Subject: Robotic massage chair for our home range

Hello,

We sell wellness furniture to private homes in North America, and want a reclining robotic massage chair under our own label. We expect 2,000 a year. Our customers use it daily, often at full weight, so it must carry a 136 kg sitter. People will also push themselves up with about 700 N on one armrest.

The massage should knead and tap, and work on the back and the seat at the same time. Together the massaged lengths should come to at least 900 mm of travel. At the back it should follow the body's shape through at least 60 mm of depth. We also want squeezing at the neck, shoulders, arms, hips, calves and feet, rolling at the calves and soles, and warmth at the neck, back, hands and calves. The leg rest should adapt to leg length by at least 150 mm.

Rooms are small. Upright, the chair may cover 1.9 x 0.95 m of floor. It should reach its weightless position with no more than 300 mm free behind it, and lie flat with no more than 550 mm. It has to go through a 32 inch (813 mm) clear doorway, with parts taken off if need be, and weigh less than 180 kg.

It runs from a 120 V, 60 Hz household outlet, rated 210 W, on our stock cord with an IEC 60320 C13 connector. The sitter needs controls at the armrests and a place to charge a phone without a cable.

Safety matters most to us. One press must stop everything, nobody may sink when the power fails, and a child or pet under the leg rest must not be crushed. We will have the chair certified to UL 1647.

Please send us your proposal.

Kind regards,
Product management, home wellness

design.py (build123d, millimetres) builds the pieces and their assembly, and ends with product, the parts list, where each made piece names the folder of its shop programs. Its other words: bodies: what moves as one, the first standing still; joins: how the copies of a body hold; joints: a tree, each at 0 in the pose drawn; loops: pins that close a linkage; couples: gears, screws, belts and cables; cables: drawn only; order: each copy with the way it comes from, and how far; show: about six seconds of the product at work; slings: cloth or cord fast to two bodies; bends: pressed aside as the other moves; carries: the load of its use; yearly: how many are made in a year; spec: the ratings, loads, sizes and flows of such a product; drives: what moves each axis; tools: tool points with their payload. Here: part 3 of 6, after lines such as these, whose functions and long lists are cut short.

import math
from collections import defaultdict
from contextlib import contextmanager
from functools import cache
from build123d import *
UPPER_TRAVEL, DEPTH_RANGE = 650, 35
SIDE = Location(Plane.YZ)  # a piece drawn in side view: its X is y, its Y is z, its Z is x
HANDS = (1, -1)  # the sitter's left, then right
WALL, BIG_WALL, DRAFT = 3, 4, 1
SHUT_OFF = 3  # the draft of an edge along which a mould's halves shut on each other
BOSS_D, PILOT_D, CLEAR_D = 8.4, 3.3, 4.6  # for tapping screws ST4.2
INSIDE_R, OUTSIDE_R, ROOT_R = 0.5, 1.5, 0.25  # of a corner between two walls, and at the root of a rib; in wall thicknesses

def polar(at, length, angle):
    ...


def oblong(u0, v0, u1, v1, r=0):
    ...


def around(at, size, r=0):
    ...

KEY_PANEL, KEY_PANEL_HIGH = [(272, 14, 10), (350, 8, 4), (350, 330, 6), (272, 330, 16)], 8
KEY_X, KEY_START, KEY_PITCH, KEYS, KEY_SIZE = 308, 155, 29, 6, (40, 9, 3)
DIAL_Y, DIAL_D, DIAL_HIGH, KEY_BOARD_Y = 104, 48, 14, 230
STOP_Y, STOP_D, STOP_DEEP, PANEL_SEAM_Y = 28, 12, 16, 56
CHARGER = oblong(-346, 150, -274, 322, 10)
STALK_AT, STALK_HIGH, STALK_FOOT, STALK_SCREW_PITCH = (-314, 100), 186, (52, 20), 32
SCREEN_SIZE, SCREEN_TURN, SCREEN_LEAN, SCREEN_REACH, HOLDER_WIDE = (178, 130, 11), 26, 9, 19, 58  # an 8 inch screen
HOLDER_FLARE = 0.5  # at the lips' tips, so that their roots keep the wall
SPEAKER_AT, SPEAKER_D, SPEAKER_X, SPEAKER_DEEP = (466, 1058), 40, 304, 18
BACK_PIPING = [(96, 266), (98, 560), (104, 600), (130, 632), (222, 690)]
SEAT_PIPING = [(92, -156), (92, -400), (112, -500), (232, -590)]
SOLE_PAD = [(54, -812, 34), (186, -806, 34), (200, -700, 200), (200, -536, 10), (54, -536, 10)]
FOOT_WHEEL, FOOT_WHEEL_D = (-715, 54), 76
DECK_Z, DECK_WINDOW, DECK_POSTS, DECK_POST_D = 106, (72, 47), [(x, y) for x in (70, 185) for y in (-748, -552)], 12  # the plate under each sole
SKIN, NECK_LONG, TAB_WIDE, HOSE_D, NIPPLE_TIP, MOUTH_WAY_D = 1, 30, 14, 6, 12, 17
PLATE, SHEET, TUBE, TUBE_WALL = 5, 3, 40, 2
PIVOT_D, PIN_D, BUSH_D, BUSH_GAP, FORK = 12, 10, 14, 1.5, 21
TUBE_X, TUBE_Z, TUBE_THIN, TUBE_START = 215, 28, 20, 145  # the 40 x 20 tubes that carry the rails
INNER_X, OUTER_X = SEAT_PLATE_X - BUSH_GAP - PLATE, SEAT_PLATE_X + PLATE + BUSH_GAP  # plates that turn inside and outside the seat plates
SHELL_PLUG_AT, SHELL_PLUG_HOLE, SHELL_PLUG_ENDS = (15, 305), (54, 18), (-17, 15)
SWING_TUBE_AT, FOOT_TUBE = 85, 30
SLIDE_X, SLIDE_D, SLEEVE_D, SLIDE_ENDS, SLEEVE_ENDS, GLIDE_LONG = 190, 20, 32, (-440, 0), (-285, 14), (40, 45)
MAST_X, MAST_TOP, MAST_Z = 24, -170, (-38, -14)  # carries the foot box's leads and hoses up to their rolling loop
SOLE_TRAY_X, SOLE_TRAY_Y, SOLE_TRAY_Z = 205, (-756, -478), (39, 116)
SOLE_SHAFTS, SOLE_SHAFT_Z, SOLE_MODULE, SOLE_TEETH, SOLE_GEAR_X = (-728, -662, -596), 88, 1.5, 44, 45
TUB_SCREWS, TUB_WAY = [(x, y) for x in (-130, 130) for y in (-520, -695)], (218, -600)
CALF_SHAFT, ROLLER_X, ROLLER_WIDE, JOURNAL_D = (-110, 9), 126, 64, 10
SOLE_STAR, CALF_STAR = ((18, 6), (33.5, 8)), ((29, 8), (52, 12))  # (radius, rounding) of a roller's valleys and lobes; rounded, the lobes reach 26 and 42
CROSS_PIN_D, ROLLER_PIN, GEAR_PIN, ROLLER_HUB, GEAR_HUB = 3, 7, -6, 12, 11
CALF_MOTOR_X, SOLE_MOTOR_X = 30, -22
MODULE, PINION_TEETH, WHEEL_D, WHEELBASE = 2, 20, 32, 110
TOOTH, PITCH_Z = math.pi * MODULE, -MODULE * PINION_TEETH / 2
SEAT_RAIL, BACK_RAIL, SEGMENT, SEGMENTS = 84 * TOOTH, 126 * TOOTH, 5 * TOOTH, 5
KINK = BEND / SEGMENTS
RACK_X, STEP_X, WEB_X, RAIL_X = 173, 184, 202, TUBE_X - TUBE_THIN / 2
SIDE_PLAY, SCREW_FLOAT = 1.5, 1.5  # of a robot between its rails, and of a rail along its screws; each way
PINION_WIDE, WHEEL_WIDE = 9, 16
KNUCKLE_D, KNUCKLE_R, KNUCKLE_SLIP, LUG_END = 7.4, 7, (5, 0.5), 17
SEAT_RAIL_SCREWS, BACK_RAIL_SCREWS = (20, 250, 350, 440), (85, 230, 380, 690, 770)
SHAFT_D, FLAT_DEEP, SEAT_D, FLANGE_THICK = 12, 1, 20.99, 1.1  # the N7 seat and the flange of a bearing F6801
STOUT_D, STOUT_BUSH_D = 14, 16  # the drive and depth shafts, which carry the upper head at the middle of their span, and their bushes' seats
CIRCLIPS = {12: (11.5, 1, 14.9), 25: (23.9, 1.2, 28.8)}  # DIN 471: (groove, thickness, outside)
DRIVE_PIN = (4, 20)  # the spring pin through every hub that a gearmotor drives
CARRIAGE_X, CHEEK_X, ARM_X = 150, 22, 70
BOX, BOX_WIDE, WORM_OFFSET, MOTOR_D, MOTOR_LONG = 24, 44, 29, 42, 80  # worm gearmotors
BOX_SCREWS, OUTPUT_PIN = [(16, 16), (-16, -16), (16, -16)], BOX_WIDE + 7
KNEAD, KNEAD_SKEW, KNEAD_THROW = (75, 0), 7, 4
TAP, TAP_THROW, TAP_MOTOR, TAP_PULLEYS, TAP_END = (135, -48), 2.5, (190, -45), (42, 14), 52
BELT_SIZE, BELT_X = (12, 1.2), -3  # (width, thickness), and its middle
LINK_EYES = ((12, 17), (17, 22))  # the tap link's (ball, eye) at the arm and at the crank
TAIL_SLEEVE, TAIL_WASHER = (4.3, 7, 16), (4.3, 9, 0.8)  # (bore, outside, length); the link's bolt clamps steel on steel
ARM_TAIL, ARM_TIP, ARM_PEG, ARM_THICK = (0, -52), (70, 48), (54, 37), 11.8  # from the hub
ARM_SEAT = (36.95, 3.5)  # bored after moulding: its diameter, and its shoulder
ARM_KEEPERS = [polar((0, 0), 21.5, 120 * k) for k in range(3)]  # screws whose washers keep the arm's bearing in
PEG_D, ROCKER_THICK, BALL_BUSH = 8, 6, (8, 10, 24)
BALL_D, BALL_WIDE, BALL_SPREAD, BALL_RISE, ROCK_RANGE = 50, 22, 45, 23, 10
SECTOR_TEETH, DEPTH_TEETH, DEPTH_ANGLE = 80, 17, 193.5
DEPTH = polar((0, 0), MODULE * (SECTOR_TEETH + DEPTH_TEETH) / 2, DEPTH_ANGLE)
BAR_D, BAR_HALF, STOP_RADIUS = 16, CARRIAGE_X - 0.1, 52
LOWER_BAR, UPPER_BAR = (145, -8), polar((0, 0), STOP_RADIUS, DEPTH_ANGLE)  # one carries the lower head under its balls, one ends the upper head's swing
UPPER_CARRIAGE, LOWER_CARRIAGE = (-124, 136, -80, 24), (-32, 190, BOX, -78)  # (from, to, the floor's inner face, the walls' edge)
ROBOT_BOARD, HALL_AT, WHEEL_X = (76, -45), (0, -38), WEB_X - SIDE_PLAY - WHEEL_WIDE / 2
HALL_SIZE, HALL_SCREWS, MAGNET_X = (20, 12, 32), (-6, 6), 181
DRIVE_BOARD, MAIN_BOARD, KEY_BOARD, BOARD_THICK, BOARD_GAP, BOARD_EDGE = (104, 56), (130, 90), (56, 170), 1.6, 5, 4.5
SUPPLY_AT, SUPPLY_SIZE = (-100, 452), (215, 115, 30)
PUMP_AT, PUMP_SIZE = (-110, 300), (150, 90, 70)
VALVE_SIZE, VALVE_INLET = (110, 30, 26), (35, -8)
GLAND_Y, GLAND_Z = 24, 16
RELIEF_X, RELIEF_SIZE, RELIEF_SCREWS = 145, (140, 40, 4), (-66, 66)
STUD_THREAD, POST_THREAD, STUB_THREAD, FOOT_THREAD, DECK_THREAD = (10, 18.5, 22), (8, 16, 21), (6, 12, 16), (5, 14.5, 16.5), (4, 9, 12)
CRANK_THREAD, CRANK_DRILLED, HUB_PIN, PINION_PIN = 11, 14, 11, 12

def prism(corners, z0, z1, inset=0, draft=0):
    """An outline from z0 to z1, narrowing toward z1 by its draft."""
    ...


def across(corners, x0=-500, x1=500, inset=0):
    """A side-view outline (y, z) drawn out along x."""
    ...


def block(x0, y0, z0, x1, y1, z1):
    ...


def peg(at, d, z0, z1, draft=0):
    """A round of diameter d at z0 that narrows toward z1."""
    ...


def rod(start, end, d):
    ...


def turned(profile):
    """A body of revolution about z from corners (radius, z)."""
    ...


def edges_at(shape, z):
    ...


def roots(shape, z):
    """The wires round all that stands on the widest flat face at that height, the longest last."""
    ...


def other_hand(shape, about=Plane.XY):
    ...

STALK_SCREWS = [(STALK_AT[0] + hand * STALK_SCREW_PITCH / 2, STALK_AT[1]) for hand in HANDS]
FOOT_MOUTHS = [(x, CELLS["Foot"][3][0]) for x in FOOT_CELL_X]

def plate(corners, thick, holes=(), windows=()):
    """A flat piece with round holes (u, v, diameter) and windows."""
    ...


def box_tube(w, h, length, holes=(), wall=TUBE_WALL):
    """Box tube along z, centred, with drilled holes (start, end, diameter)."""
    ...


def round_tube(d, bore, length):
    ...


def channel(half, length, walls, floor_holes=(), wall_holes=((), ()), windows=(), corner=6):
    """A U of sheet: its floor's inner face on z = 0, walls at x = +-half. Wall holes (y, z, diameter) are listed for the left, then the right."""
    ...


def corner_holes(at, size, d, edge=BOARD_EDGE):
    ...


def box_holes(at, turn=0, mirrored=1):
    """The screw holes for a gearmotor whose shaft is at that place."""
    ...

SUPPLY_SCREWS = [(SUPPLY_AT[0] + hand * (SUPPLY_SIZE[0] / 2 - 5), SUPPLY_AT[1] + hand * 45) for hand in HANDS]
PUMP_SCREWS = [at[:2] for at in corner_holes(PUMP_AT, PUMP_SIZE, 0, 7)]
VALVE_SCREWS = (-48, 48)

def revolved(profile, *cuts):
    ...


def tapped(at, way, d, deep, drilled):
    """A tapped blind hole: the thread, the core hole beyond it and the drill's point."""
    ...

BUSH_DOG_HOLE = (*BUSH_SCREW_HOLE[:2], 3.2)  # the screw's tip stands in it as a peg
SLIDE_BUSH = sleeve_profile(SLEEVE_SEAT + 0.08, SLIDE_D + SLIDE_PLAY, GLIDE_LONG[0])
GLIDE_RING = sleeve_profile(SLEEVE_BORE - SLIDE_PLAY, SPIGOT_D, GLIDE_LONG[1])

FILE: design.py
@cache
def make_slide_bush():
    return revolved(SLIDE_BUSH, rod(*BUSH_DOG_HOLE))


@cache
def make_glide_ring():
    return revolved(GLIDE_RING)


FOOT_CROSS_HOLES = [((FOOT_TUBE / 2 + 1, 0, hand * SLIDE_X), (-FOOT_TUBE / 2 - 4, 0, hand * SLIDE_X), SLIDE_D) for hand in HANDS]


@cache
def make_foot_cross():
    return box_tube(FOOT_TUBE, FOOT_TUBE, 2 * SOLE_TRAY_X, FOOT_CROSS_HOLES)


@cache
def make_loom_mast():
    ties = [(along, z, 5) for along in range(MAST_TOP - 15, SLIDE_ENDS[0], -110) for z in (MAST_Z[0] + 6, MAST_Z[1] - 6)]
    return plate([(SLIDE_ENDS[0], MAST_Z[0]), (MAST_TOP, MAST_Z[0], 8), (MAST_TOP, MAST_Z[1], 8), (SLIDE_ENDS[0], MAST_Z[1])], SHEET, ties)


DECK_POST_LONG = DECK_Z - SOLE_TRAY_Z[0] - 2 * SHEET


@cache
def make_deck_post():
    shape = [(0, 0), (DECK_POST_D / 2, 0), (DECK_POST_D / 2, DECK_POST_LONG), (0, DECK_POST_LONG)]
    return revolved(shape, tapped((0, 0, DECK_POST_LONG), (0, 0, -1), *DECK_THREAD))


@cache
def make_sole_deck():
    """Carries the foot, and fills the nips between the rollers, whose lobes stand 8 above it."""
    windows = [around((ROLLER_X, y), DECK_WINDOW, 4) for y in SOLE_SHAFTS]
    return plate([(max(x, 56), y, r) for x, y, r in SOLE_PAD], SHEET, [(*at, 4.5) for at in DECK_POSTS] + [(*at, HOSE_D + 4) for at in FOOT_MOUTHS], windows)


@cache
def make_sole_tray():
    floor = SOLE_TRAY_Z[0] + SHEET
    holes = [(y, SOLE_SHAFT_Z - floor, BUSH_D) for y in SOLE_SHAFTS] + [(FOOT_WHEEL[0], FOOT_WHEEL[1] - floor, 6)]
    return channel(SOLE_TRAY_X, SOLE_TRAY_Y, SOLE_TRAY_Z[1] - floor, [(*at, 5.4) for at in TUB_SCREWS], (holes, holes))


# ---- Track


def track_piece(length, rail, lug_end, boss_end):
    """A length of channel and rack in side view, from 0 to length.

    A lug at its start takes the boss at the end of the piece before; both lie on the rack's pitch line.
    """
    inner, root = WHEEL_D / 2 + 0.2, PITCH_Z - 1.25 * MODULE
    top = TUBE_Z + 8 if rail else inner + WALL
    r = INSIDE_R * WALL if rail else 0
    section = [(RAIL_X, top), (RAIL_X, -inner - WALL), (STEP_X + WALL, -inner - WALL - 0.2, r), (STEP_X + WALL, root - WALL), (RACK_X, root - WALL + 0.1),
               (RACK_X, root), (STEP_X, root),
               (STEP_X, -inner - 0.2), (WEB_X, -inner, r), (WEB_X, inner, r), (STEP_X, inner + 0.2), (STEP_X, inner + WALL - 0.2), (WEB_X, inner + WALL, r),
               *([(WEB_X, top)] if rail else [])]
    flank, lean = math.tan(math.radians(20)), math.tan(math.radians(KINK / 2 + 0.5))
    tooth = [(side * (TOOTH / 4 - 0.08 + flank * (PITCH_Z - z)), z)
             for side, z in ((-1, root - 1), (1, root - 1), (1, PITCH_Z + MODULE), (-1, PITCH_Z + MODULE))]
    start, end = (0.25 + (KNUCKLE_SLIP[1] if rail else 0) if lug_end else -WALL), length - 0.25 if boss_end else length + WALL
    recede = 0 if rail else lean * (50 - PITCH_Z)
    with BuildPart() as part:
        add(prism(section, -WALL, length + WALL).moved(Location(Plane((0, 0, 0), x_dir=(0, 0, 1), z_dir=(-1, 0, 0))) * Pos(0, 0, -length)))
        with Locations(*[((k + 0.5) * TOOTH, 0) for k in range(round(length / TOOTH))]):
            add(prism(tooth, STEP_X + 0.5, RACK_X, draft=0.5))
        if rail:
            closed = length if lug_end else -WALL
            add(prism(oblong(closed, -inner - 1, closed + WALL, inner + 1), WEB_X + 1, STEP_X, draft=0.5))
            with Locations(*[(along, 0) for along in range(20, int(length) - 20, 32)]):
                add(prism(oblong(-1, root - WALL + 0.4, 1, -inner - 1), STEP_X + 1, RAIL_X, draft=0.5))
        add(prism([(start, -40), (end, -40), (end, PITCH_Z), (end - recede, 50), (start + recede, 50), (start, PITCH_Z)] if recede else oblong(start, -40, end,
                50), RAIL_X, 170, draft=0.5), mode=Mode.INTERSECT)
        if lug_end:
            back, forth = KNUCKLE_SLIP if rail else (0, 0)
            add(block(-5, -40, WEB_X - 3.5, KNUCKLE_R + forth + 0.5, PITCH_Z + KNUCKLE_R + 0.5, RAIL_X + 0.3), mode=Mode.SUBTRACT)
            add(prism(oblong(-KNUCKLE_R - back, PITCH_Z - KNUCKLE_R, LUG_END, PITCH_Z + KNUCKLE_R, 6), RAIL_X + 0.3, RAIL_X + 3))
            add(block(KNUCKLE_R + forth + 0.5, -inner - WALL, RAIL_X - 1, LUG_END, PITCH_Z + KNUCKLE_R, RAIL_X + 0.3))
            with BuildSketch(Plane.XY.offset(RAIL_X + 0.3)), Locations(((forth - back) / 2, PITCH_Z)):
                if rail:
                    SlotCenterToCenter(back + forth, KNUCKLE_D + 0.2)
                else:
                    Circle(KNUCKLE_D / 2 + 0.1)
            extrude(amount=3, mode=Mode.SUBTRACT)
        if boss_end:
            add(peg((length, PITCH_Z), 2 * KNUCKLE_R, WEB_X + 0.3, RAIL_X))
            add(peg((length, PITCH_Z), KNUCKLE_D, RAIL_X, RAIL_X + 3.3))
            add(peg((length, PITCH_Z), 2.3, WEB_X + 0.3, RAIL_X + 4), mode=Mode.SUBTRACT)
        for along in rail:  # the screw next to the bend locates the rail; the others lie in slots
            if along == rail[0 if lug_end else -1]:
                add(peg((along, TUBE_Z), CLEAR_D, WEB_X, RAIL_X), mode=Mode.SUBTRACT)
            else:
                with BuildSketch(Plane.XY.offset(WEB_X)), Locations((along, TUBE_Z)):
                    SlotCenterToCenter(2 * SCREW_FLOAT, CLEAR_D)
                extrude(amount=RAIL_X - WEB_X, mode=Mode.SUBTRACT)
    return part.part


@cache
def make_left_seat_rail():
    return track_piece(SEAT_RAIL, SEAT_RAIL_SCREWS, False, True)


@cache
def make_left_back_rail():
    return track_piece(BACK_RAIL, BACK_RAIL_SCREWS, True, False)


@cache
def make_left_segment():
    return track_piece(SEGMENT, (), True, True)


@cache
def make_right_seat_rail():
    return other_hand(make_left_seat_rail())


@cache
def make_right_back_rail():
    return other_hand(make_left_back_rail())


@cache
def make_right_segment():
    return other_hand(make_left_segment())


# ---- Gears, wheels and shafts


def gear_edges(module, teeth, first=0, count=None, backlash=0.2):
    """Involute teeth, each flank an arc; tooth 0 points along x."""
    pitch = module * teeth / 2
    base, tip, root = pitch * math.cos(math.radians(20)), pitch + module, pitch - 1.25 * module

    def half(r):
        angle = math.acos(min(base / r, 1))
        return math.degrees((math.pi * module / 2 - backlash) / (2 * pitch) + math.tan(math.radians(20)) - math.radians(20) - math.tan(angle) + angle)

    low, edges = max(base, root), []
    for k in range(first, first + (count or teeth)):
        middle = 360 * k / teeth
        up, down = ([polar((0, 0), r, middle + side * half(r)) for r in (root, low, (low + tip) / 2, tip)] for side in (-1, 1))
        for flank in (up, down):
            edges += [Edge.make_three_point_arc(*flank[1:]), *([Edge.make_line(*flank[:2])] if low > root else [])]
        edges += [Edge.make_line(up[3], down[3]), Edge.make_line(down[0], polar((0, 0), root, middle + 360 / teeth - half(root)))]
    return edges


def gear(module, teeth, z0, z1, backlash=0.2):
    return Solid.extrude(Face(Wire(gear_edges(module, teeth, backlash=backlash))).moved(Pos(0, 0, z0)), (0, 0, z1 - z0))


def d_bore(z0, z1):
    """The bore that is pressed on a shaft with a flat toward +y."""
    return peg((0, 0), SHAFT_D - 0.03, z0, z1).cut(block(-10, SHAFT_D / 2 - FLAT_DEEP, z0, 10, 10, z1))


def waisted_bore(z0, z1):
    """A long D bore that slides on its shaft: closest in its middle, with draft toward both ends and a lead-in at each."""
    middle, d, flat = (z0 + z1) / 2, SHAFT_D + 0.1, SHAFT_D / 2 - FLAT_DEEP + 0.05
    halves = [peg((0, 0), d, middle, end, -0.6).intersect(prism(oblong(-10, -10, 10, flat), middle, end, draft=-0.6)).solid() for end in (z0, z1)]
    return [*halves, *(peg((0, 0), d + 1.6, end, end + inward * 2, 45) for end, inward in ((z0, 1), (z1, -1)))]


@cache
def make_travel_pinion():
    with BuildPart() as part:
        add(gear(MODULE, PINION_TEETH, 0, PINION_WIDE))
        add(d_bore(0, PINION_WIDE), mode=Mode.SUBTRACT)
    return part.part


def cross_holes(z, reach):
    """For the spring pin that keeps a hub in its place along the shaft; drilled from both sides."""
    return [((0, side * reach, z), (0, 0, z), CROSS_PIN_D) for side in HANDS]


def pinned(blank, holes):
    with BuildPart() as part:
        add(blank)
        add([rod(*hole) for hole in holes], mode=Mode.SUBTRACT)
    return part.part


GEAR_PIN_HOLES, ROLLER_PIN_HOLES, CALF_PIN_HOLES = cross_holes(GEAR_PIN, 12), cross_holes(ROLLER_PIN, 27), cross_holes(ROLLER_PIN, 33)


@cache
def make_sole_gear():
    return pinned(sole_gear_moulding(), GEAR_PIN_HOLES)


def sole_gear_moulding():
    with BuildPart() as part:
        add(gear(SOLE_MODULE, SOLE_TEETH, 0, 8))
        add(peg((0, 0), 56, 0, 5, 1), mode=Mode.SUBTRACT)
        add(peg((0, 0), 19, 6, -GEAR_HUB, 1))
        add(waisted_bore(-GEAR_HUB, 8), mode=Mode.SUBTRACT)
    return part.part


def wheel_profile(d, bore, wide, wall=WALL, set_back=0):
    """Rim, web and hub of a moulded wheel, the same on both sides of z = 0."""
    half = [(bore / 2, 0), (bore / 2 + 0.1, wide / 2), (bore / 2 + wall - 0.2, wide / 2), (bore / 2 + wall, wall / 2), (d / 2 - wall, wall / 2),
            (d / 2 - wall + 0.2, wide / 2 - set_back), (d / 2 - 0.2, wide / 2 - set_back, 1), (d / 2, 0)]
    return half + [(c[0], -c[1], *c[2:]) for c in reversed(half[1:-1])]


@cache
def make_guide_wheel():
    return revolved(wheel_profile(WHEEL_D, JOURNAL_D + 0.1, WHEEL_WIDE))


@cache
def make_massage_ball():
    r, half = BALL_D / 2, BALL_WIDE / 2
    side = [(0.96 * BALL_BUSH[1] / 2, half), (9, half), (10, 3, 1.5), (r - 7, 3, 1.5), (r - 6, half), (r - 1.5, half, 4), (r, 0, 40)]
    return revolved(side + [(c[0], -c[1], *c[2:]) for c in reversed(side[:-1])])


@cache
def make_roller():
    return pinned(roller_moulding(SOLE_STAR), ROLLER_PIN_HOLES)


@cache
def make_calf_roller():
    """Its lobes stand 14 above the calf tray."""
    return pinned(roller_moulding(CALF_STAR), CALF_PIN_HOLES)


def roller_moulding(sizes):
    """Two lobed cups back to back, their knobs staggered."""
    star = [(*polar((0, 0), sizes[k % 2][0], 45 * k), sizes[k % 2][1]) for k in range(8)]
    turns = {1: 0, -1: 45}
    cups = {side: prism(star, -side * 1.5, side * ROLLER_WIDE / 2, draft=DRAFT).moved(Rot(0, 0, turn)) for side, turn in turns.items()}
    with BuildPart() as part:
        add(list(cups.values()))
        fillet([edge for side, cup in cups.items() for edge in edges_at(part.part, side * 1.5) if cup.distance_to(edge @ 0.5) < 1e-3], INSIDE_R * WALL)
        for side, turn in turns.items():
            hollow = prism(star, side * 1.5, side * ROLLER_WIDE / 2, 2.8, -0.5).moved(Rot(0, 0, turn))
            add(hollow.fillet(INSIDE_R * WALL, edges_at(hollow, side * 1.5)), mode=Mode.SUBTRACT)
        add([peg((0, 0), 19, 0, side * ROLLER_HUB, DRAFT) for side in HANDS])
        fillet([edge for side in HANDS for edge in roots(part.part, side * 1.5).edges()], ROOT_R * WALL)
        add(waisted_bore(-ROLLER_HUB, ROLLER_HUB), mode=Mode.SUBTRACT)
    return part.part


def groove_at(face, d):
    """The groove of a circlip that lies against that face: (radius, from, to)."""
    groove, thick, _ = CIRCLIPS[d]
    return groove / 2, face, face + math.copysign(thick + 0.1, face)


def pin_hole(x, d):
    return (x, 0, 8), (x, 0, -8), d


def shaft(half, shoulder, grooves, flats, holes, *cuts, d=SHAFT_D, neck=None):
    """A shaft along x, the same at both ends: a round journal beyond its shoulder, circlips' grooves, flats (from, to) toward +z, and cross holes.

    Beyond its neck, a bar of diameter d is turned down to the bearings' bore.
    """
    r = (SHAFT_D if neck else d) / 2
    end = JOURNAL_D / 2 - 0.025 if shoulder else r
    side = [*([(d / 2, neck - 0.5), (d / 2 - 0.5, neck), (r, neck)] if neck else []),
            *(corner for root, near, far in grooves for corner in ((r, near), (root, near), (root, far), (r, far))),
            *([(r, shoulder - 0.3), (r - 0.3, shoulder), (end, shoulder)] if shoulder else []),
            (end, half - 0.5), (end - 0.5, half), (0, half)]
    with BuildPart() as part:
        add(turned(side + [(radius, -x) for radius, x in reversed(side)]).moved(Rot(0, 90, 0)))
        for cut in [*(block(start, -10, r - FLAT_DEEP, stop, 10, 10) for start, stop in flats), *(rod(*hole) for hole in holes), *cuts]:
            add(cut, mode=Mode.SUBTRACT)
    return part.part


COLLAR_X = CHEEK_X + SHEET + 1.3
TRAVEL_PIN_X, DRIVE_NECK, BUSH_LONG = CARRIAGE_X - OUTPUT_PIN, CARRIAGE_X - 2, 5
WHEEL_SHOULDER = WHEEL_X - WHEEL_WIDE / 2 - 0.2
ROLLER_PINS = [pin_hole(ROLLER_PIN + hand * ROLLER_X, CROSS_PIN_D) for hand in HANDS]


def drive_pins(*places):
    return [pin_hole(x, DRIVE_PIN[0]) for x in places]


def roller_shaft(half, holes):
    """Its flat ends at the shoulders, so that the journals are round."""
    shoulder = half - BUSH_LONG - 0.3
    return half, shoulder, [], [(-shoulder - 1, shoulder + 1)], holes


# Shafts: (half length, shoulder, grooves, flats, cross holes). A travel pinion is pressed up to the end of its flat, and kept by a circlip.
DRIVE_SHAFT = (WEB_X - SIDE_PLAY, WHEEL_SHOULDER, [groove_at(x, SHAFT_D) for x in (CARRIAGE_X + SHEET + FLANGE_THICK, RACK_X + PINION_WIDE)],
               [(-STEP_X - 1, -RACK_X), (RACK_X, STEP_X + 1)], drive_pins(TRAVEL_PIN_X))
DEPTH_SHAFT = (CARRIAGE_X + 5, None, [], [], drive_pins(-TRAVEL_PIN_X, *(hand * (CHEEK_X + SHEET / 2 + PINION_PIN) for hand in HANDS)))
KNEAD_SHAFT = (ARM_X + 7, None, [], [], drive_pins(OUTPUT_PIN - CHEEK_X, *(hand * (ARM_X - HUB_PIN) for hand in HANDS)))
TAP_SHAFT = (TAP_END, None, [groove_at(CHEEK_X + SHEET + FLANGE_THICK, SHAFT_D)], [(4, 16)], [])
CALF_ROLLER_SHAFT = roller_shaft(INNER_X + PLATE, [*ROLLER_PINS, *drive_pins(CALF_MOTOR_X + OUTPUT_PIN)])
SOLE_ROLLER_SHAFT = roller_shaft(SOLE_TRAY_X + SHEET, [*ROLLER_PINS, pin_hole(SOLE_GEAR_X + GEAR_PIN, CROSS_PIN_D), *drive_pins(SOLE_MOTOR_X + OUTPUT_PIN)])


@cache
def make_drive_shaft():
    return shaft(*DRIVE_SHAFT, d=STOUT_D, neck=DRIVE_NECK)


@cache
def make_depth_shaft():
    return shaft(*DEPTH_SHAFT, d=STOUT_D)


@cache
def make_knead_shaft():
    return shaft(*KNEAD_SHAFT)


@cache
def make_tap_shaft():
    return shaft(*TAP_SHAFT, *(tapped((hand * TAP_END, 0, hand * TAP_THROW), (-hand, 0, 0), 4, CRANK_THREAD, CRANK_DRILLED) for hand in HANDS))


@cache
def make_calf_shaft():
    return shaft(*CALF_ROLLER_SHAFT)


@cache
def make_sole_shaft():
    return shaft(*SOLE_ROLLER_SHAFT)


# ---- Roller robots


def carriage(size, depth):
    """The U that carries a robot. The lower one lies the other way up, with windows for its arms."""
    start, end, floor, edge = size
    up = 1 if edge > floor else -1
    common = [(0, 0, SEAT_D), (WHEELBASE, 0, 6.6), (*(UPPER_BAR if depth else LOWER_BAR), 6.6)]
    left = common + box_holes((0, 0)) + ([(*DEPTH, STOUT_BUSH_D)] if depth else [])
    right = common + corner_holes(ROBOT_BOARD, DRIVE_BOARD, 3) + [(HALL_AT[0] + dy, HALL_AT[1], 3)
            for dy in HALL_SCREWS] + ([(*DEPTH, STOUT_BUSH_D), *box_holes(DEPTH)] if depth else [])
    walls = [[(y, up * (z - floor), d) for y, z, d in holes] for holes in (left, right)[::up]]
    if depth:
        return channel(CARRIAGE_X, (start, end), abs(edge - floor), (), walls, [oblong(x - 50, -50, x + 50, 100, 20) for x in (-62, 62)])
    screws = [(0, KNEAD[0] + dy, 4.5) for dy in (-14, 14)] + [(-TRAVEL_PIN_X, 0, 8)]
    return channel(CARRIAGE_X, (start, end), abs(edge - floor), screws, walls, [oblong(x - 34, 34, x + 34, 178, 24) for x in (-ARM_X + 2, ARM_X - 2)])


@cache
def make_upper_carriage():
    return carriage(UPPER_CARRIAGE, True)


@cache
def make_lower_carriage():
    return carriage(LOWER_CARRIAGE, False)


STUB_LONG, STUB_END, STUB_R = WHEEL_SHOULDER - CARRIAGE_X - SHEET, WEB_X - SIDE_PLAY - CARRIAGE_X - SHEET, JOURNAL_D / 2 - 0.025
WHEEL_STUB = [(0, 0), (8, 0), (8, STUB_LONG), (STUB_R, STUB_LONG), (STUB_R, STUB_END - 0.5), (STUB_R - 0.5, STUB_END), (0, STUB_END)]


@cache
def make_head_bar():
    side = [(BAR_D / 2, BAR_HALF - 0.5), (BAR_D / 2 - 0.5, BAR_HALF), (0, BAR_HALF)]
    return revolved(side + [(r, -z) for r, z in reversed(side)], *(tapped((0, 0, end * BAR_HALF), (0, 0, -end), *STUB_THREAD) for end in HANDS))


@cache
def make_wheel_stub():
    return revolved(WHEEL_STUB, tapped((0, 0, 0), (0, 0, 1), *STUB_THREAD))


KNEAD_SCREWS = [(KNEAD[0] + u, KNEAD[1] + v) for u, v in BOX_SCREWS[:2]]
TAP_MOTOR_SCREWS = [(TAP_MOTOR[0], TAP_MOTOR[1] + dz) for dz in (-14.5, 14.5)]
CHEEK = [(KNEAD[0] - 27, BOX - 1, 8), (KNEAD[0] + 30, BOX - 1, 12), (TAP_MOTOR[0] + 24, -24, 20), (TAP_MOTOR[0] + 24, -69, 20), (TAP[0] - 18, -69, 20),
         (KNEAD[0] - 27, -30, 20)]
CHEEK_HOLES = [(*KNEAD, 24), (*TAP, SEAT_D), (*TAP_MOTOR, 16)] + [(*at, 4.5) for at in KNEAD_SCREWS] + [(*at, 3.4) for at in TAP_MOTOR_SCREWS]


@cache
def make_lower_cheek():
    return plate([*CHEEK[:2], (LOWER_BAR[0] + 22, LOWER_BAR[1] + 20, 20), *CHEEK[2:]], SHEET, [*CHEEK_HOLES, (*LOWER_BAR, BAR_D + 0.2)])


@cache
def make_upper_cheek():
    """A cheek drawn on to a pivot on the drive shaft and a toothed sector beyond it. Its slot meets the head bar 1.5 degrees beyond each end of the swing."""
    first, count = 34, 12
    teeth = gear_edges(MODULE, SECTOR_TEETH, first, count, 0.3)
    start, end = teeth[0] @ 0, teeth[-1] @ 1
    rest = [end, (-45, -34, 0), (10, -22, 0), (KNEAD[0], -34, 0), (KNEAD[0], BOX - 1, 0), (0, BOX - 1, 0), (-42, 39, 0), start]
    with BuildPart() as part:
        add(prism(CHEEK, 0, SHEET))
        extrude(Face(Wire(teeth + [Edge.make_line(a, b) for a, b in zip(rest, rest[1:])])), SHEET, dir=(0, 0, 1))
        for u, v, d in CHEEK_HOLES + [(0, 0, STOUT_BUSH_D)]:
            with Locations((u, v, SHEET)):
                Hole(d / 2)
        with BuildSketch():
            SlotArc(Edge.make_three_point_arc(*(polar((0, 0), STOP_RADIUS, DEPTH_ANGLE - turn) for turn in (-1, DEPTH_RANGE / 2, DEPTH_RANGE + 1))), BAR_D + 1)
        extrude(amount=SHEET, dir=(0, 0, 1), mode=Mode.SUBTRACT)
    return part.part


STOUT_BORE = STOUT_D / 2 + 0.02
DEPTH_PINION = [(STOUT_BORE, -4), (MODULE * (DEPTH_TEETH + 2) / 2, -4), (MODULE * (DEPTH_TEETH + 2) / 2, 4), (12, 4), (12, 18), (STOUT_BORE, 18)]


@cache
def make_depth_pinion():
    with BuildPart() as part:
        add(gear(MODULE, DEPTH_TEETH, -4, 4, 0.1).moved(Rot(0, 0, 90)))
        add(peg((0, 0), 24, 4, 18))
        add([peg((0, 0), 2 * STOUT_BORE, -4, 18), rod((0, -13, PINION_PIN), (0, 13, PINION_PIN), DRIVE_PIN[0])], mode=Mode.SUBTRACT)
    return part.part


HUB_GROOVE = groove_at(-3.5, 25)
KNEAD_HUB = [(0, -7), (12, -7), (12.505, -6.5), (12.505, 3.5), (14.2, 3.5), (14.2, 17), (13.7, 17.5), (0, 17.5)]
HUB_BORE = Pos(0, -KNEAD_THROW, 0) * Rot(KNEAD_SKEW, 0, 0)  # the shaft's line through the hub


@cache
def make_knead_hub():
    r, near, far = HUB_GROOVE
    return revolved(KNEAD_HUB, turned(oblong(r, far, 13, near)), peg((0, 0), SHAFT_D + 0.04, -12, 25).moved(HUB_BORE),
                    rod((0, -12, HUB_PIN), (0, 22, HUB_PIN), DRIVE_PIN[0]).moved(HUB_BORE))


def pulley_profile(d, bore, hub):
    r, flange = d / 2, 1.5
    near, far = (BELT_X + side * (BELT_SIZE[0] + 1) / 2 for side in (-1, 1))
    low, high = near - flange, far + flange
    return [(bore / 2, low), (r + flange, low), (r + flange, near), (r, near), (r, far), (r + flange, far), (r + flange, high),
            *([(hub / 2, high), (hub / 2, 15), (bore / 2, 15)] if hub else [(bore / 2, high)])]


TAP_PULLEY, MOTOR_PULLEY = pulley_profile(TAP_PULLEYS[0], SHAFT_D + 0.04, 24), pulley_profile(TAP_PULLEYS[1], 4.98, 0)


@cache
def make_tap_pulley():
    return revolved(TAP_PULLEY, rod((0, 0, 10), (0, 13, 10), 5))


@cache
def make_motor_pulley():
    return revolved(MOTOR_PULLEY)


@cache
def make_belt():
    span, (big, small) = math.dist(TAP, TAP_MOTOR), TAP_PULLEYS
    with BuildPart() as part:
        for grow, mode in ((BELT_SIZE[1], Mode.ADD), (0, Mode.SUBTRACT)):
            lean = math.degrees(math.acos((big - small) / 2 / span))
            a, b = ([polar((x, 0), d / 2 + grow, side * lean) for side in HANDS] for x, d in ((0, big), (span, small)))
            loop = [Edge.make_three_point_arc(a[0], (-big / 2 - grow, 0), a[1]), Edge.make_line(a[1], b[1]),
                    Edge.make_three_point_arc(b[1], (span + small / 2 + grow, 0), b[0]), Edge.make_line(b[0], a[0])]
            extrude(Face(Wire(loop)), BELT_SIZE[0] / 2, both=True, mode=mode)
    return part.part


@cache
def make_knead_arm():
    return knead_arm(ARM_SEAT[0])


def knead_arm(seat_d):
    """A ribbed arm with a shouldered seat for a bearing 6805. Its tail takes the tap link, and its tip the rocker."""
    shape = [(-22, 22, 21), (-22, -10, 23), (-5, -59, 6), (5, -59, 6), (28, -14, 60), (81.5, 43, 8), (68, 58.5, 8), (11, 22, 10)]
    ribbed = [(-22, -13), (0, -13), (10.5, 0), (10.5, 36), (52, 62), (88, 26), (14, -48), (-14, -48)]
    half = ARM_THICK / 2
    with BuildPart() as part:
        for side in HANDS:
            face, web = side * half, side * 1.5
            add(prism(shape, 0, face, draft=DRAFT))
            add(prism(shape, face, web, 3, DRAFT).intersect(prism(ribbed, face, web, draft=DRAFT)).solids(), mode=Mode.SUBTRACT)
            add([peg((0, 0), 43.6, 0, face, DRAFT), peg(ARM_TIP, 14.8, 0, face, DRAFT), prism([(16, 12), (18, 10), (66, 44), (64, 46)], 0, face, draft=DRAFT)])
            add([peg(ARM_TAIL, 12, 0, side * TAIL_SLEEVE[2] / 2, DRAFT), peg(ARM_PEG, PEG_D, 0, side * (half + 5), DRAFT)])
            add([peg(at, 7.5, 0, face, DRAFT) for at in ARM_KEEPERS])
        add([peg((0, 0), seat_d, -10, ARM_SEAT[1]), peg((0, 0), 38, -half, -3.5, 12), peg((0, 0), 34, -10, 10), peg(ARM_TIP, 8.2, -10, 10)], mode=Mode.SUBTRACT)
        add([peg(at, 9.6, -3.5, -10, -3) for at in ARM_KEEPERS] + [peg(at, 2.3, 0, side * 12, -0.6) for at in ARM_KEEPERS for side in HANDS], mode=Mode.SUBTRACT)
        add([peg(ARM_TAIL, TAIL_SLEEVE[1], -10, 10), *(peg(ARM_PEG, PILOT_D, 0, side * 12, -0.6) for side in HANDS)], mode=Mode.SUBTRACT)
    return part.part


ROCKER_HOLES = [(0, 0), (-BALL_SPREAD, BALL_RISE), (BALL_SPREAD, BALL_RISE)]


@cache
def make_rocker():
    stop = (ARM_PEG[0] - ARM_TIP[0], ARM_PEG[1] - ARM_TIP[1])
    shape = [(-30, -30, 12), (8, -15, 12), (BALL_SPREAD + 16, BALL_RISE - 3, 9), (BALL_SPREAD + 4, BALL_RISE + 13, 9), (0, 12, 30),
             (-BALL_SPREAD - 4, BALL_RISE + 13, 9), (-BALL_SPREAD - 16, BALL_RISE - 1, 9)]
    return plate(shape, ROCKER_THICK, [(*at, 6) for at in ROCKER_HOLES]
                 + [(*stop, PEG_D - 0.2 + 4 * math.hypot(*stop) * math.sin(math.radians(ROCK_RANGE / 2)))])


# ---- Controls


@cache
def make_key_panel():
    wall = 2
    hollow = prism(KEY_PANEL, 0, KEY_PANEL_HIGH - wall, wall, 5)
    with BuildPart() as part:
        add(prism(KEY_PANEL, 0, KEY_PANEL_HIGH, draft=5))
        add(hollow.fillet(INSIDE_R * wall, edges_at(hollow, KEY_PANEL_HIGH - wall)), mode=Mode.SUBTRACT)
        add([peg((KEY_X, DIAL_Y), 7.3, 0, 10), peg((KEY_X, STOP_Y), STOP_D + 0.1, 0, 10)], mode=Mode.SUBTRACT)
        add(rod(*((x, PANEL_SEAM_Y, KEY_PANEL_HIGH + 0.2) for x in (260, 360)), 1.4), mode=Mode.SUBTRACT)
    return part.part


@cache
def make_key():
    """A touch key: it stands over an electrode of the key board, and does not move."""
    wide, long, high = KEY_SIZE
    with BuildPart() as part:
        add(prism(oblong(-wide / 2, -long / 2, wide / 2, long / 2, 3), 0, high, draft=20))
    return part.part


@cache
def make_dial():
    r, root = DIAL_D / 2, 1.2
    shape = [(0, DIAL_HIGH), (r - 7, DIAL_HIGH), (r - 5, DIAL_HIGH - 0.8), (r - 1, DIAL_HIGH - 0.8, 1.5), (r, 0), (r - 2, 0), (r - 2.8, DIAL_HIGH - 3, root),
             (5, DIAL_HIGH - 3, root), (4.8, 5), (0, 5)]
    return revolved(shape, peg((0, 0), 5.95, 5, DIAL_HIGH - 3).cut(block(-5, 1.5, 0, 5, 5, 20)))


FOOT_D, FOOT_HIGH = STALK_FOOT
STALK_BASE = [(0, 0), (FOOT_D / 2, 0), (FOOT_D / 2 - 2, FOOT_HIGH - 4), (FOOT_D / 2 - 6, FOOT_HIGH), (0, FOOT_HIGH)]
STALK_LEAN = Rot(-17, 0, 0)
STALK_D, STUD_DEEP = 20, 3
STALK = [(0, 4), (9.5, 4), (STALK_D / 2 + 0.03, 4.5), (STALK_D / 2 + 0.03, 24), (7, STALK_HIGH - 14), (12, STALK_HIGH - 8), (12, STALK_HIGH + 13, 9),
         (0, STALK_HIGH + 13)]


@cache
def make_stalk_foot():
    screws = [tapped((hand * STALK_SCREW_PITCH / 2, 0, 0), (0, 0, 1), *FOOT_THREAD) for hand in HANDS]
    return revolved(STALK_BASE, peg((0, 0), STALK_D, -10, 40).moved(STALK_LEAN), *screws)


@cache
def make_stalk_plate():
    """Spreads the stalk's leverage under the console's top."""
    x, y = STALK_AT
    return plate(oblong(x - 30, y - 38, x + 43, y + 100, 6), SHEET, [*((*at, 5.5) for at in STALK_SCREWS), (x + 30, y + 30, 18)])


@cache
def make_stalk():
    return revolved(STALK, rod((0, 13, STALK_HIGH), (0, -STUD_DEEP - 2, STALK_HIGH), 6))


@cache
def make_screen_holder():
    half, deep = SCREEN_SIZE[1] / 2 + 0.3, SCREEN_SIZE[2]
    with BuildPart() as part:
        add(prism(oblong(-HOLDER_WIDE / 2, -half - WALL, HOLDER_WIDE / 2, half + WALL, 2), deep, -WALL, -HOLDER_FLARE, SHUT_OFF))
        add(prism(oblong(-50, -half - 0.2, 50, half + 0.2), deep, 0, draft=DRAFT), mode=Mode.SUBTRACT)
        add([peg((0, hand * 13), 3.4, -WALL, 0) for hand in HANDS] + [peg((14, -44), 10, -WALL, 0)], mode=Mode.SUBTRACT)
    return part.part


def board(size, holes=True):
    return plate(oblong(-size[0] / 2, -size[1] / 2, size[0] / 2, size[1] / 2), BOARD_THICK, corner_holes((0, 0), size, 3.2) if holes else ())


@cache
def make_main_board():
    return board(MAIN_BOARD)


@cache
def make_drive_board():
    return board(DRIVE_BOARD)


@cache
def make_key_board():
    return board(KEY_BOARD, False)


# ---- Bought parts


def screw(d, length, head, high, socket=0, domed=False, point=0.4):
    with BuildPart() as part:
        add(turned([(0, -length), (max(d / 2 - point, 0.4), -length), (d / 2, point - length), (d / 2, 0), (head / 2, 0),
                    (head / 2, high, 0.7 * high if domed else 0.3), (0, high)]))
        with BuildSketch(Plane.XY.offset(high)):
            if socket:
                RegularPolygon(socket / 2, 6, major_radius=False)
            else:
                Rectangle(0.7 * d, 0.2 * d)
                Rectangle(0.2 * d, 0.7 * d)
        extrude(amount=-high / 2, mode=Mode.SUBTRACT)
    return part.part


@cache
def make_tapping_screw(d, length):
    return screw(d, length, *{2.9: (5.5, 2.4), 4.2: (8, 3.5)}[d], domed=True, point=0.8 * d)


@cache
def make_pan_screw(d, length):
    return screw(d, length, *{3: (5.6, 2.4), 4: (8, 3.1), 5: (9.5, 3.7)}[d], domed=True)


@cache
def make_cap_screw(d, length):
    return screw(d, length, *{4: (7, 4, 3), 6: (10, 6, 5), 8: (13, 8, 6)}[d])


@cache
def make_set_screw(d, length):
    return revolved([(0, -length), (0.4 * d, -length), (d / 2, d / 10 - length), (d / 2, 0), (0, 0)],
                    prism([polar((0, 0), 0.288 * d, 60 * k) for k in range(6)], 0, -d / 2))


SET_SCREWS = {"Set screw": (5, 6), "Collar screw": (6, 8)}  # (thread, length)


SHOULDER_SCREWS = {8: (6, 9, 13, 5.5), 12: (10, 16, 18, 9)}  # (thread, its length, head, its height)

@cache
def make_shoulder_screw(d, shoulder):
    """ISO 7379; the origin is the shoulder's end."""
    size, long, head, high = SHOULDER_SCREWS[d]
    shape = [(0, -long), (size / 2, -long), (size / 2, 0), (d / 2 - 0.01, 0), (d / 2 - 0.01, shoulder), (head / 2, shoulder), (head / 2, shoulder + high),
             (0, shoulder + high)]
    return revolved(shape, prism([polar((0, 0), 0.29 * d, 60 * k) for k in range(6)], shoulder + high / 2, shoulder + high))


@cache
def make_clevis_pin(d, grip):
    """ISO 2341, h11, with a groove for its clip."""
    r, root, groove = d / 2 - 0.025, d / 2 - 1, grip + 0.2
    return revolved([(0, 3), (r + 3, 3), (r + 3, 0), (r, 0), (r, -groove), (root, -groove), (root, -groove - 1.3), (r, -groove - 1.3), (r, -groove - 2.8),
                     (r - 0.5, -groove - 3.3), (0, -groove - 3.3)])


@cache
def make_clip(groove):
    outside, thick = {8: (16, 1), 10: (20, 1.2)}[groove]
    with BuildPart() as part:
        with BuildSketch():
            Circle(outside / 2)
            Circle(groove / 2, mode=Mode.SUBTRACT)
            with Locations((outside / 2, 0)):
                Rectangle(outside, 0.82 * groove, mode=Mode.SUBTRACT)
        extrude(amount=thick)
    return part.part


@cache
def make_circlip(d):
    groove, thick, outside = CIRCLIPS[d]
    return revolved(oblong(groove / 2, 0, outside / 2, thick), block(0, -1, 0, outside, 1, thick))


@cache
def make_flanged_bush(bore, long):
    r = (STOUT_BUSH_D if bore == STOUT_D else BUSH_D) / 2
    return revolved([(bore / 2 + 0.04, 1), (r + 3, 1), (r + 3, 0), (r + 0.03, 0), (r + 0.03, -long), (bore / 2 + 0.04, -long)])


@cache
def make_ring(bore, outside, wide):
    return round_tube(outside, bore, wide)


BEARINGS = {"F6801": (12, 14.9, 21, 5), 6805: (25, 28.8, 37, 7)}  # (bore, inner ring, outside, width)


def make_inner_ring(number):
    bore, ring, _, wide = BEARINGS[number]
    return make_ring(bore, ring, wide)


def make_outer_ring(number):
    _, ring, outside, wide = BEARINGS[number]
    return make_ring(ring + 0.2, outside, wide)


@cache
def make_flanged_ring():
    _, ring, outside, wide = BEARINGS["F6801"]
    bore, r = ring / 2 + 0.1, outside / 2
    return revolved([(bore, 0), (r - 0.3, 0), (r, 0.3), (r, wide - FLANGE_THICK), (r + 1, wide - FLANGE_THICK), (r + 1, wide), (bore, wide)])


@cache
def make_nipple():
    """Along z from an air cell's mouth."""
    r = HOSE_D / 2 - 0.02
    return revolved([(1.5, -10), (r, -10), (r, 2), (2.1, 2), (2.1, 7), (2.5, 7), (2, NIPPLE_TIP), (1.5, NIPPLE_TIP)])


@cache
def make_shell_plug():
    """Both halves, mated; its barbs catch behind the seat plate."""
    (wide, high), (inner, outer) = SHELL_PLUG_HOLE, SHELL_PLUG_ENDS
    body = around((0, 0), (wide - 0.2, high - 0.2), 1.5)
    barbs = across([(high / 2 + 0.5, -PLATE - 0.1), (-high / 2 - 0.5, -PLATE - 0.1), (0.1 - high / 2, -PLATE - 4), (high / 2 - 0.1, -PLATE - 4)], -6, 6)
    return unit((wide + 6, high + 6, 3), 2, prism(body, inner, outer), barbs)


@cache
def make_stop_switch():
    r = STOP_D / 2
    return revolved([(0, -STOP_DEEP), (r, -STOP_DEEP), (r, -5), (r + 0.5, -2.1), (r, -2.1), (r, 0), (r + 2, 0), (r + 1.5, 1.5), (r - 1, 1.5), (r - 1, 4, 1), (0, 4)])


@cache
def make_nut(d, flats, high):
    with BuildPart() as part:
        with BuildSketch():
            RegularPolygon(flats / 2, 6, major_radius=False)
            Circle(d / 2, mode=Mode.SUBTRACT)
        extrude(amount=high)
    return part.part


@cache
def make_tail_nut():
    with BuildPart() as part:
        add([make_nut(4, 7, 3.2), make_ring(4, 6.6, 5)])
    return part.part


@cache
def make_rubber_foot():
    return revolved([(2.3, 0), (17, 0), (14, -20), (5, -20), (5, -5), (2.3, -5)])


@cache
def make_tube_plug(w, h, deep):
    with BuildPart() as part:
        add([prism(oblong(-w / 2, -h / 2, w / 2, h / 2, TUBE_WALL + 1), 0, 2),
             prism(oblong(-w / 2, -h / 2, w / 2, h / 2, TUBE_WALL + 1.1), 0, -deep, TUBE_WALL - 0.03)])
        add(prism(oblong(-w / 2, -h / 2, w / 2, h / 2), 0, -deep, TUBE_WALL + 1.5), mode=Mode.SUBTRACT)
    return part.part


@cache
def make_grommet(hole, bore, wall):
    r, lip = hole / 2, hole / 2 + 2
    return revolved([(bore / 2, -1.5), (lip, -1.5), (lip, 0), (r, 0), (r, wall), (lip, wall), (lip, wall + 1.5), (bore / 2, wall + 1.5)])


@cache
def make_clinch_nut():
    return revolved([(2, -0.9), (2.7, -0.9), (2.7, 0), (3.95, 0), (3.95, 2), (2, 2)])


@cache
def make_ball_bush():
    bore, outside, long = BALL_BUSH
    return revolved([(bore / 2 + 0.04, 0), (outside / 2, 0), (outside / 2, long - 1), (7.5, long - 1), (7.5, long), (bore / 2 + 0.04, long)])


@cache
def make_magnet():
    return revolved([(0, 0), (3, 0), (3, 3), (0, 3)])


@cache
def make_collar():
    return revolved([(STOUT_BORE, 0), (12.5, 0), (12.5, 12), (STOUT_BORE, 12)], rod((0, 0, 6), (0, 13, 6), 6))


@cache
def make_nylon_wheel(d, bore, wide):
    return revolved(wheel_profile(d, bore, wide, 5, 1.5))


def box_threads(hand):
    faces = [((u, v, z), (u, v, z + dz)) for u in (-16, 16) for v in (-16, 16) for z, dz in ((0, 10), (BOX_WIDE, -10))]
    return faces + [((u, -hand * BOX, BOX_WIDE / 2), (u, -hand * (BOX - 9), BOX_WIDE / 2)) for u in (-14, 14)]


@cache
def make_gearmotor_case(hand):
    """A worm gearmotor along z, from its mounting face at 0. Its motor points along +x, and lies toward +y on the left-hand version."""
    can = [(0, BOX - 6), (MOTOR_D / 2, BOX - 6), (MOTOR_D / 2, BOX + MOTOR_LONG - 4, 3), (7, BOX + MOTOR_LONG - 4), (7, BOX + MOTOR_LONG),
           (0, BOX + MOTOR_LONG)]
    with BuildPart() as part:
        add(prism([(-BOX, -hand * BOX, 6), (-BOX, hand * (WORM_OFFSET + 13), 12), (BOX, hand * (WORM_OFFSET + 13), 3), (BOX, -hand * BOX, 6)], 3, BOX_WIDE - 3))
        add([peg((u, v), 9, 0, BOX_WIDE) for u in (-16, 16) for v in (-16, 16)])
        add(turned(can).moved(Pos(0, hand * WORM_OFFSET, BOX_WIDE / 2) * Rot(0, 90, 0)))
        add([peg((0, 0), 20.1, 0, BOX_WIDE), peg((0, 0), 22, 0, 2), peg((0, 0), 26.2, 11.9, 32.1)], mode=Mode.SUBTRACT)
        add([rod(start, end, 4) for start, end in box_threads(hand)], mode=Mode.SUBTRACT)
    return part.part


@cache
def make_gearmotor_output(d=SHAFT_D):
    shape = [(d / 2 + 0.02, 3), (10, 3), (10, 12), (13, 12), (13, 32), (10, 32), (10, BOX_WIDE + 11), (d / 2 + 0.02, BOX_WIDE + 11)]
    return revolved(shape, rod((0, -11, OUTPUT_PIN), (0, 11, OUTPUT_PIN), DRIVE_PIN[0]))


@cache
def make_tap_motor():
    shape = [(2.55, 2), (6.5, 2), (6.5, 0), (MOTOR_D / 2, 0, 1.5), (MOTOR_D / 2, -62, 3), (7, -62), (7, -66), (0, -66), (0, -60), (12.1, -60), (12.1, -10),
             (2.55, -10)]
    return revolved(shape, *(peg((0, hand * 14.5), 3, 0, -6) for hand in HANDS))


@cache
def make_tap_rotor():
    return revolved([(0, -59.9), (12, -59.9), (12, -10.1), (2.5, -10.1), (2.5, 31), (0, 31)])


def actuator_eye(z, d):
    return rod((-10, 0, z), (10, 0, z), d)


@cache
def make_actuator_case(shortest, stroke, tube, ram, motor):
    """Along z from its rear eye; the motor lies beside the tube, toward +x."""
    beside = (tube + motor) / 2 + 2
    with BuildPart() as part:
        add([actuator_eye(0, 22), block(-10, -11, 0, 10, 11, 18)])
        add(prism(oblong(-tube / 2 - 2, -motor / 2 - 1, beside + motor / 2 + 2, motor / 2 + 1, motor / 2 - 6), 18, 66))
        add([peg((0, 0), tube, 66, shortest - 30), peg((beside, 0), motor, 66, 66 + 2.2 * motor)])
        add([peg((0, 0), ram + 0.2, shortest - stroke - 76, shortest), rod((-11, 0, 0), (11, 0, 0), PIN_D + 0.1)], mode=Mode.SUBTRACT)
    return part.part


@cache
def make_actuator_rod(shortest, stroke, tube, ram, motor):
    """Along -z from its eye."""
    with BuildPart() as part:
        add([actuator_eye(0, 20), peg((0, 0), 18, 0, -22), peg((0, 0), ram, -22, -stroke - 76)])
        add(rod((-11, 0, 0), (11, 0, 0), PIN_D + 0.1), mode=Mode.SUBTRACT)
    return part.part


@cache
def make_link_ball(d, wide):
    with BuildPart() as part:
        Sphere(d / 2)
        add(block(-d, -d, -wide / 2, d, d, wide / 2), mode=Mode.INTERSECT)
        add(peg((0, 0), 7, -5.5, 5.5))
        Hole(2.15)
    return part.part


@cache
def make_tap_link(long):
    with BuildPart() as part:
        add([peg((x, 0), eye, -3, 3) for x, (_, eye) in zip((0, long), LINK_EYES)] + [rod((0, 0, 0), (long, 0, 0), 5)])
        for x, (ball, _) in zip((0, long), LINK_EYES):
            with Locations((x, 0)):
                Sphere(ball / 2 + 0.04, rotation=(0, 0, 90), mode=Mode.SUBTRACT)
    return part.part


def unit(size, r, *features, holes=()):
    """A bought unit: a block on z = 0 with what stands on it."""
    with BuildPart() as part:
        add(prism(oblong(-size[0] / 2, -size[1] / 2, size[0] / 2, size[1] / 2, r), 0, size[2]))
        for feature in features:
            add(feature)
        for hole in holes:
            add(hole, mode=Mode.SUBTRACT)
    return part.part


@cache
def make_supply():
    """A closed case with a cable gland for each of its two leads."""
    long, wide, high = SUPPLY_SIZE
    glands = [rod(*((x, hand * GLAND_Y, GLAND_Z) for x in (long / 2 - 12, long / 2)), 13) for hand in HANDS]
    return unit((long, wide, 2), 2, block(12 - long / 2, -wide / 2, 0, long / 2 - 12, wide / 2, high), *glands,
                holes=[peg((x - SUPPLY_AT[0], y - SUPPLY_AT[1]), CLEAR_D, 0, 2) for x, y in SUPPLY_SCREWS])


@cache
def make_pump():
    long, wide, high = PUMP_SIZE
    return unit((long, wide, 8), 6, prism(oblong(-60, -36, 60, 36, 12), 8, high), rod((0, -36, 50), (0, -50, 50), 8),
                holes=[peg((x - PUMP_AT[0], y - PUMP_AT[1]), CLEAR_D, 0, 8) for x, y in PUMP_SCREWS])


@cache
def make_valve_bank():
    long, wide, high = VALVE_SIZE
    coils = [block(x - 6, -12, 3, x + 6, 12, high - 6) for x in range(-35, 36, 14)]
    return unit((long, wide, 3), 3, block(-42, -wide / 2, 3, 42, wide / 2, 9), *coils, *(peg((x, 0), 5, 9, high) for x in range(-35, 36, 14)),
                peg(VALVE_INLET, 5, 9, high), holes=[peg((x, 0), CLEAR_D, 0, 3) for x in VALVE_SCREWS])


@cache
def make_strain_relief():
    slots = [block(x - 1, y - 3, 0, x + 1, y + 3, RELIEF_SIZE[2]) for x in range(-56, 57, 14) for y in (-12, 12)]
    return unit(RELIEF_SIZE, 3, holes=[*slots, *(peg((x, 0), CLEAR_D, 0, RELIEF_SIZE[2]) for x in RELIEF_SCREWS)])


@cache
def make_hall_sensor():
    return unit(HALL_SIZE, 1, holes=[peg((x, 0), 3.3, 0, HALL_SIZE[2]) for x in HALL_SCREWS])


@cache
def make_inlet():
    """IEC 60320 C14."""
    mouth = prism([(-12, -8, 1), (12, -8, 1), (12, 4), (8, 8), (-8, 8), (-12, 4)], 3,
                  -14).cut(*(block(x - 1, y - 2, -14, x + 1, y + 2, -1) for x, y in ((-7, -2), (0, 2), (7, -2))))
    return unit((50, 22, 3), 9, prism(oblong(-13.8, -9.8, 13.8, 9.8, 2), 0, -22), holes=[mouth, *(peg((hand * 20, 0), 3.3, 0, 3) for hand in HANDS)])


@cache
def make_switch():
    return unit((21, 15, 2), 0.5, block(-9.5, -6.35, -11, 9.5, 6.35, 0), block(-3.9, -2.4, -17, 3.9, 2.4, -11),
                prism([(-8.3, 2), (8.3, 2), (8.3, 5), (-8.3, 3)], -5, 5).moved(Rot(90, 0, 0)))


@cache
def make_fuse_holder():
    return revolved([(0, -30), (6, -30), (6, 0), (7.5, 0), (7.5, 3), (6, 3), (6, 7), (0, 7)], block(-4, -0.6, 5, 4, 0.6, 7))


@cache
def make_encoder():
    return revolved([(2.05, -1), (2.05, 4), (3.5, 4), (3.5, -2), (6, -2), (6, -7.5), (0, -7.5), (0, -6), (4.05, -6), (4.05, -4), (2.05, -4)])


@cache
def make_encoder_shaft():
    return revolved([(0, -5.95), (4, -5.95), (4, -4.05), (2, -4.05), (2, 4.1), (3, 4.1), (3, 11.5), (0, 11.5)], block(-5, 1.5, 4.4, 5, 5, 20))


@cache
def make_charger():
    with BuildPart() as part:
        add(prism(CHARGER, 0, 5, draft=20))
    return part.part


@cache
def make_screen():
    vents = [peg((62 + 3 * i, 2 * j), 1.5, 0, 1) for i in (-1, 0, 1) for j in range(-3, 4) if (i + j) % 2]
    return unit(SCREEN_SIZE, 5, holes=[*vents, *(peg((0, hand * 13), 3, 0, 6) for hand in HANDS), prism(oblong(-84, -54, 84, 54), SCREEN_SIZE[2] - 0.4, 20)])


@cache
def make_ball_stud():
    """Along z from the stalk's axis."""
    with BuildPart() as part:
        add(peg((0, 0), 6.03, -STUD_DEEP, SCREEN_REACH))
        with Locations((0, 0, SCREEN_REACH)):
            Sphere(7)
    return part.part


@cache
def make_ball_socket():
    """Along z from its ball's centre."""
    shape = [(0, 11), (17, 11), (17, 8), (10, 8), (10, -3), (0, -3)]
    return revolved(shape, Solid.make_sphere(7.02).moved(Rot(0, 90, 0)), *(peg((0, hand * 13), 3.4, 8, 11) for hand in HANDS))


@cache
def make_speaker():
    return revolved([(0, 0), (SPEAKER_D / 2, 0), (SPEAKER_D / 2, SPEAKER_DEEP), (SPEAKER_D / 2 - 3, SPEAKER_DEEP), (5, SPEAKER_DEEP - 6),
                     (0, SPEAKER_DEEP - 4)])


@cache
def make_slab(long, wide, high):
    return unit((long, wide, high), 1)


@cache
def make_piping(hand, on_seat=False):
    with BuildPart() as part:
        with BuildLine() as path:
            FilletPolyline(*((hand * x, y) for x, y in (SEAT_PIPING if on_seat else BACK_PIPING)), radius=60)
        with BuildSketch(Plane(path.line @ 0, z_dir=path.line % 0)):
            Circle(2.2)
        sweep(path=path.line)
    return part.part


# ---- Fitting: where each copy goes, in the order of work

PLACES, BODIES, NIPPLES, JOINS, BENCHES = defaultdict(list), defaultdict(list), defaultdict(list), [], [[]]
HERE = Location()
X, Y, Z = Vector(1, 0, 0), Vector(0, 1, 0), Vector(0, 0, 1)
SIDES = {1: "Left", -1: "Right"}
OVER = {hand: Rot(0, 90 - 90 * hand, 0) for hand in HANDS}  # turns a flat piece over for the right side


def way_of(frame, x=0, y=0, z=0):
    return (frame * Pos(x, y, z)).position - frame.position


def listed(vector):
    return [round(v, 4) for v in vector]


def aim(at, z, x=None):
    return Location(Plane(at, x_dir=x, z_dir=z))


def side(x=0, at=(0, 0), turn=0):
    """The place of a piece drawn in side view."""
    return Pos(x, *at) * SIDE * Rot(0, 0, turn)


def flat(hand, x, at=(0, 0), turn=0, thick=PLATE):
    """The place of a plate whose inner face lies x from the middle."""
    return side(x if hand > 0 else -x - thick, at, turn)


def axial(x, at, way, turn=0):
    """A place on a cross axis: its z points that way along x, and its y up."""
    return Pos(x, *at) * Rot(turn, 0, 0) * aim((0, 0, 0), way * X, way * Y)


def copy(name, body, place, **joins):
    """Notes one copy and what it is joined to, and returns its name."""
    PLACES[name].append(place)
    label = f"{name}-{len(PLACES[name])}"
    BODIES[body].append(label)
    JOINS.extend([label, other, kind] for kind, others in joins.items() for other in ([others] if isinstance(others, str) else others))
    return label


def step(labels, way, travel):
    BENCHES[-1].append({"put": labels, "path": [listed(move) for move in way]} if isinstance(way, list) else {"put": labels, "from": listed(way),
            "travel": travel})


def put(name, body, place, way=None, travel=60, **joins):
    """One step of the work. The copy comes from that way, or along its own z."""
    label = copy(name, body, place, **joins)
    step([label], way_of(place, z=1) if way is None else way, travel)
    return label


def put_all(name, body, places, travel=40, before=None):
    """Screws and the like that all come along the same z; before is the way that brings them there."""
    labels = [copy(name, body, place) for place in places]
    step(labels, [way_of(places[0], z=travel), before] if before else way_of(places[0], z=1), travel)
    return labels


@contextmanager
def aside(group, way, travel):
    """What is put within is built on a bench of its own, then fitted as one."""
    BENCHES.append([])
    yield
    steps = BENCHES.pop()
    BENCHES[-1].append({"group": group, "steps": steps})
    step([f"@{group}"], way, travel)


def tapping(body, length, places, d=4.2, travel=25, before=None):
    return put_all(f"Tapping screw {d}x{length}", body, places, length + travel, before)


def pin(body, d, grip, place, clip_turn=90):
    """A clevis pin under its head at that place, and its clip."""
    put(f"Pin {d}x{grip}", body, place, travel=grip + 6)
    seat = place * Pos(0, 0, -grip - 1.45) * Rot(0, 0, clip_turn + 180)
    put(f"Clip {d - 2}", body, seat, way_of(seat, x=-1), 16)


def fork(body, frame, x, at, foot, on, name="Lug", gap=FORK):
    """Two lugs round an eye; foot is the angle from the eye to what they are welded on."""
    return [put(name, body, frame * Pos(x, 0, 0) * flat(hand, gap / 2, at, foot + 90), way_of(frame * side(0, at, foot), x=-1), weld=on) for hand in HANDS]


def fork_pin(body, frame, x, at, way=1, clip_turn=90):
    pin(body, PIN_D, FORK + 2 * PLATE, frame * axial(x + way * (FORK / 2 + PLATE), at, way), clip_turn)


def actuator(name, x, rear, tip, way, motor=1, travel=120):
    along = Vector(0, tip[0] - rear[0], tip[1] - rear[1])
    step([copy("Actuator case", f"{name} actuator", aim((x, *rear), along, motor * X)), copy("Actuator rod", f"{name} rod", aim((x, *tip), along, motor * X))],
         way, travel)


def gearmotor(name, fixed, turning, place, output, way, travel=80):
    labels = [copy(f"{name} motor", fixed, place), copy(f"{name} motor output", turning, output)]
    step(labels, way, travel)
    return labels


def set_screw(body, place, z, seat=SHAFT_D / 2 - FLAT_DEEP, name="Set screw"):
    """Along y of that place, onto the shaft."""
    put(name, body, place * aim((0, seat + SET_SCREWS[name][1], z), Y), travel=25)


def drive_pin(body, place, z, shaft_copy, hub, shift=0):
    """Along y of that place, through a hub and its shaft."""
    put("Drive pin", body, place * aim((0, shift - DRIVE_PIN[1] / 2, z), Y), travel=32, press=[shaft_copy, hub])


def flanged_bearing(fixed, turning, wall_face, housing, journal):
    """Pressed in up to its flange, and kept by a circlip on the shaft."""
    bore, _, _, wide = BEARINGS["F6801"]
    place = wall_face * Pos(0, 0, FLANGE_THICK - wide)
    step([copy("Bearing F6801 outer", fixed, place, press=housing), copy("Bearing F6801 inner", turning, place, press=journal)], way_of(place, z=1), 55)
    put(f"Circlip {bore}", turning, place * Pos(0, 0, wide), travel=50, snap=journal)
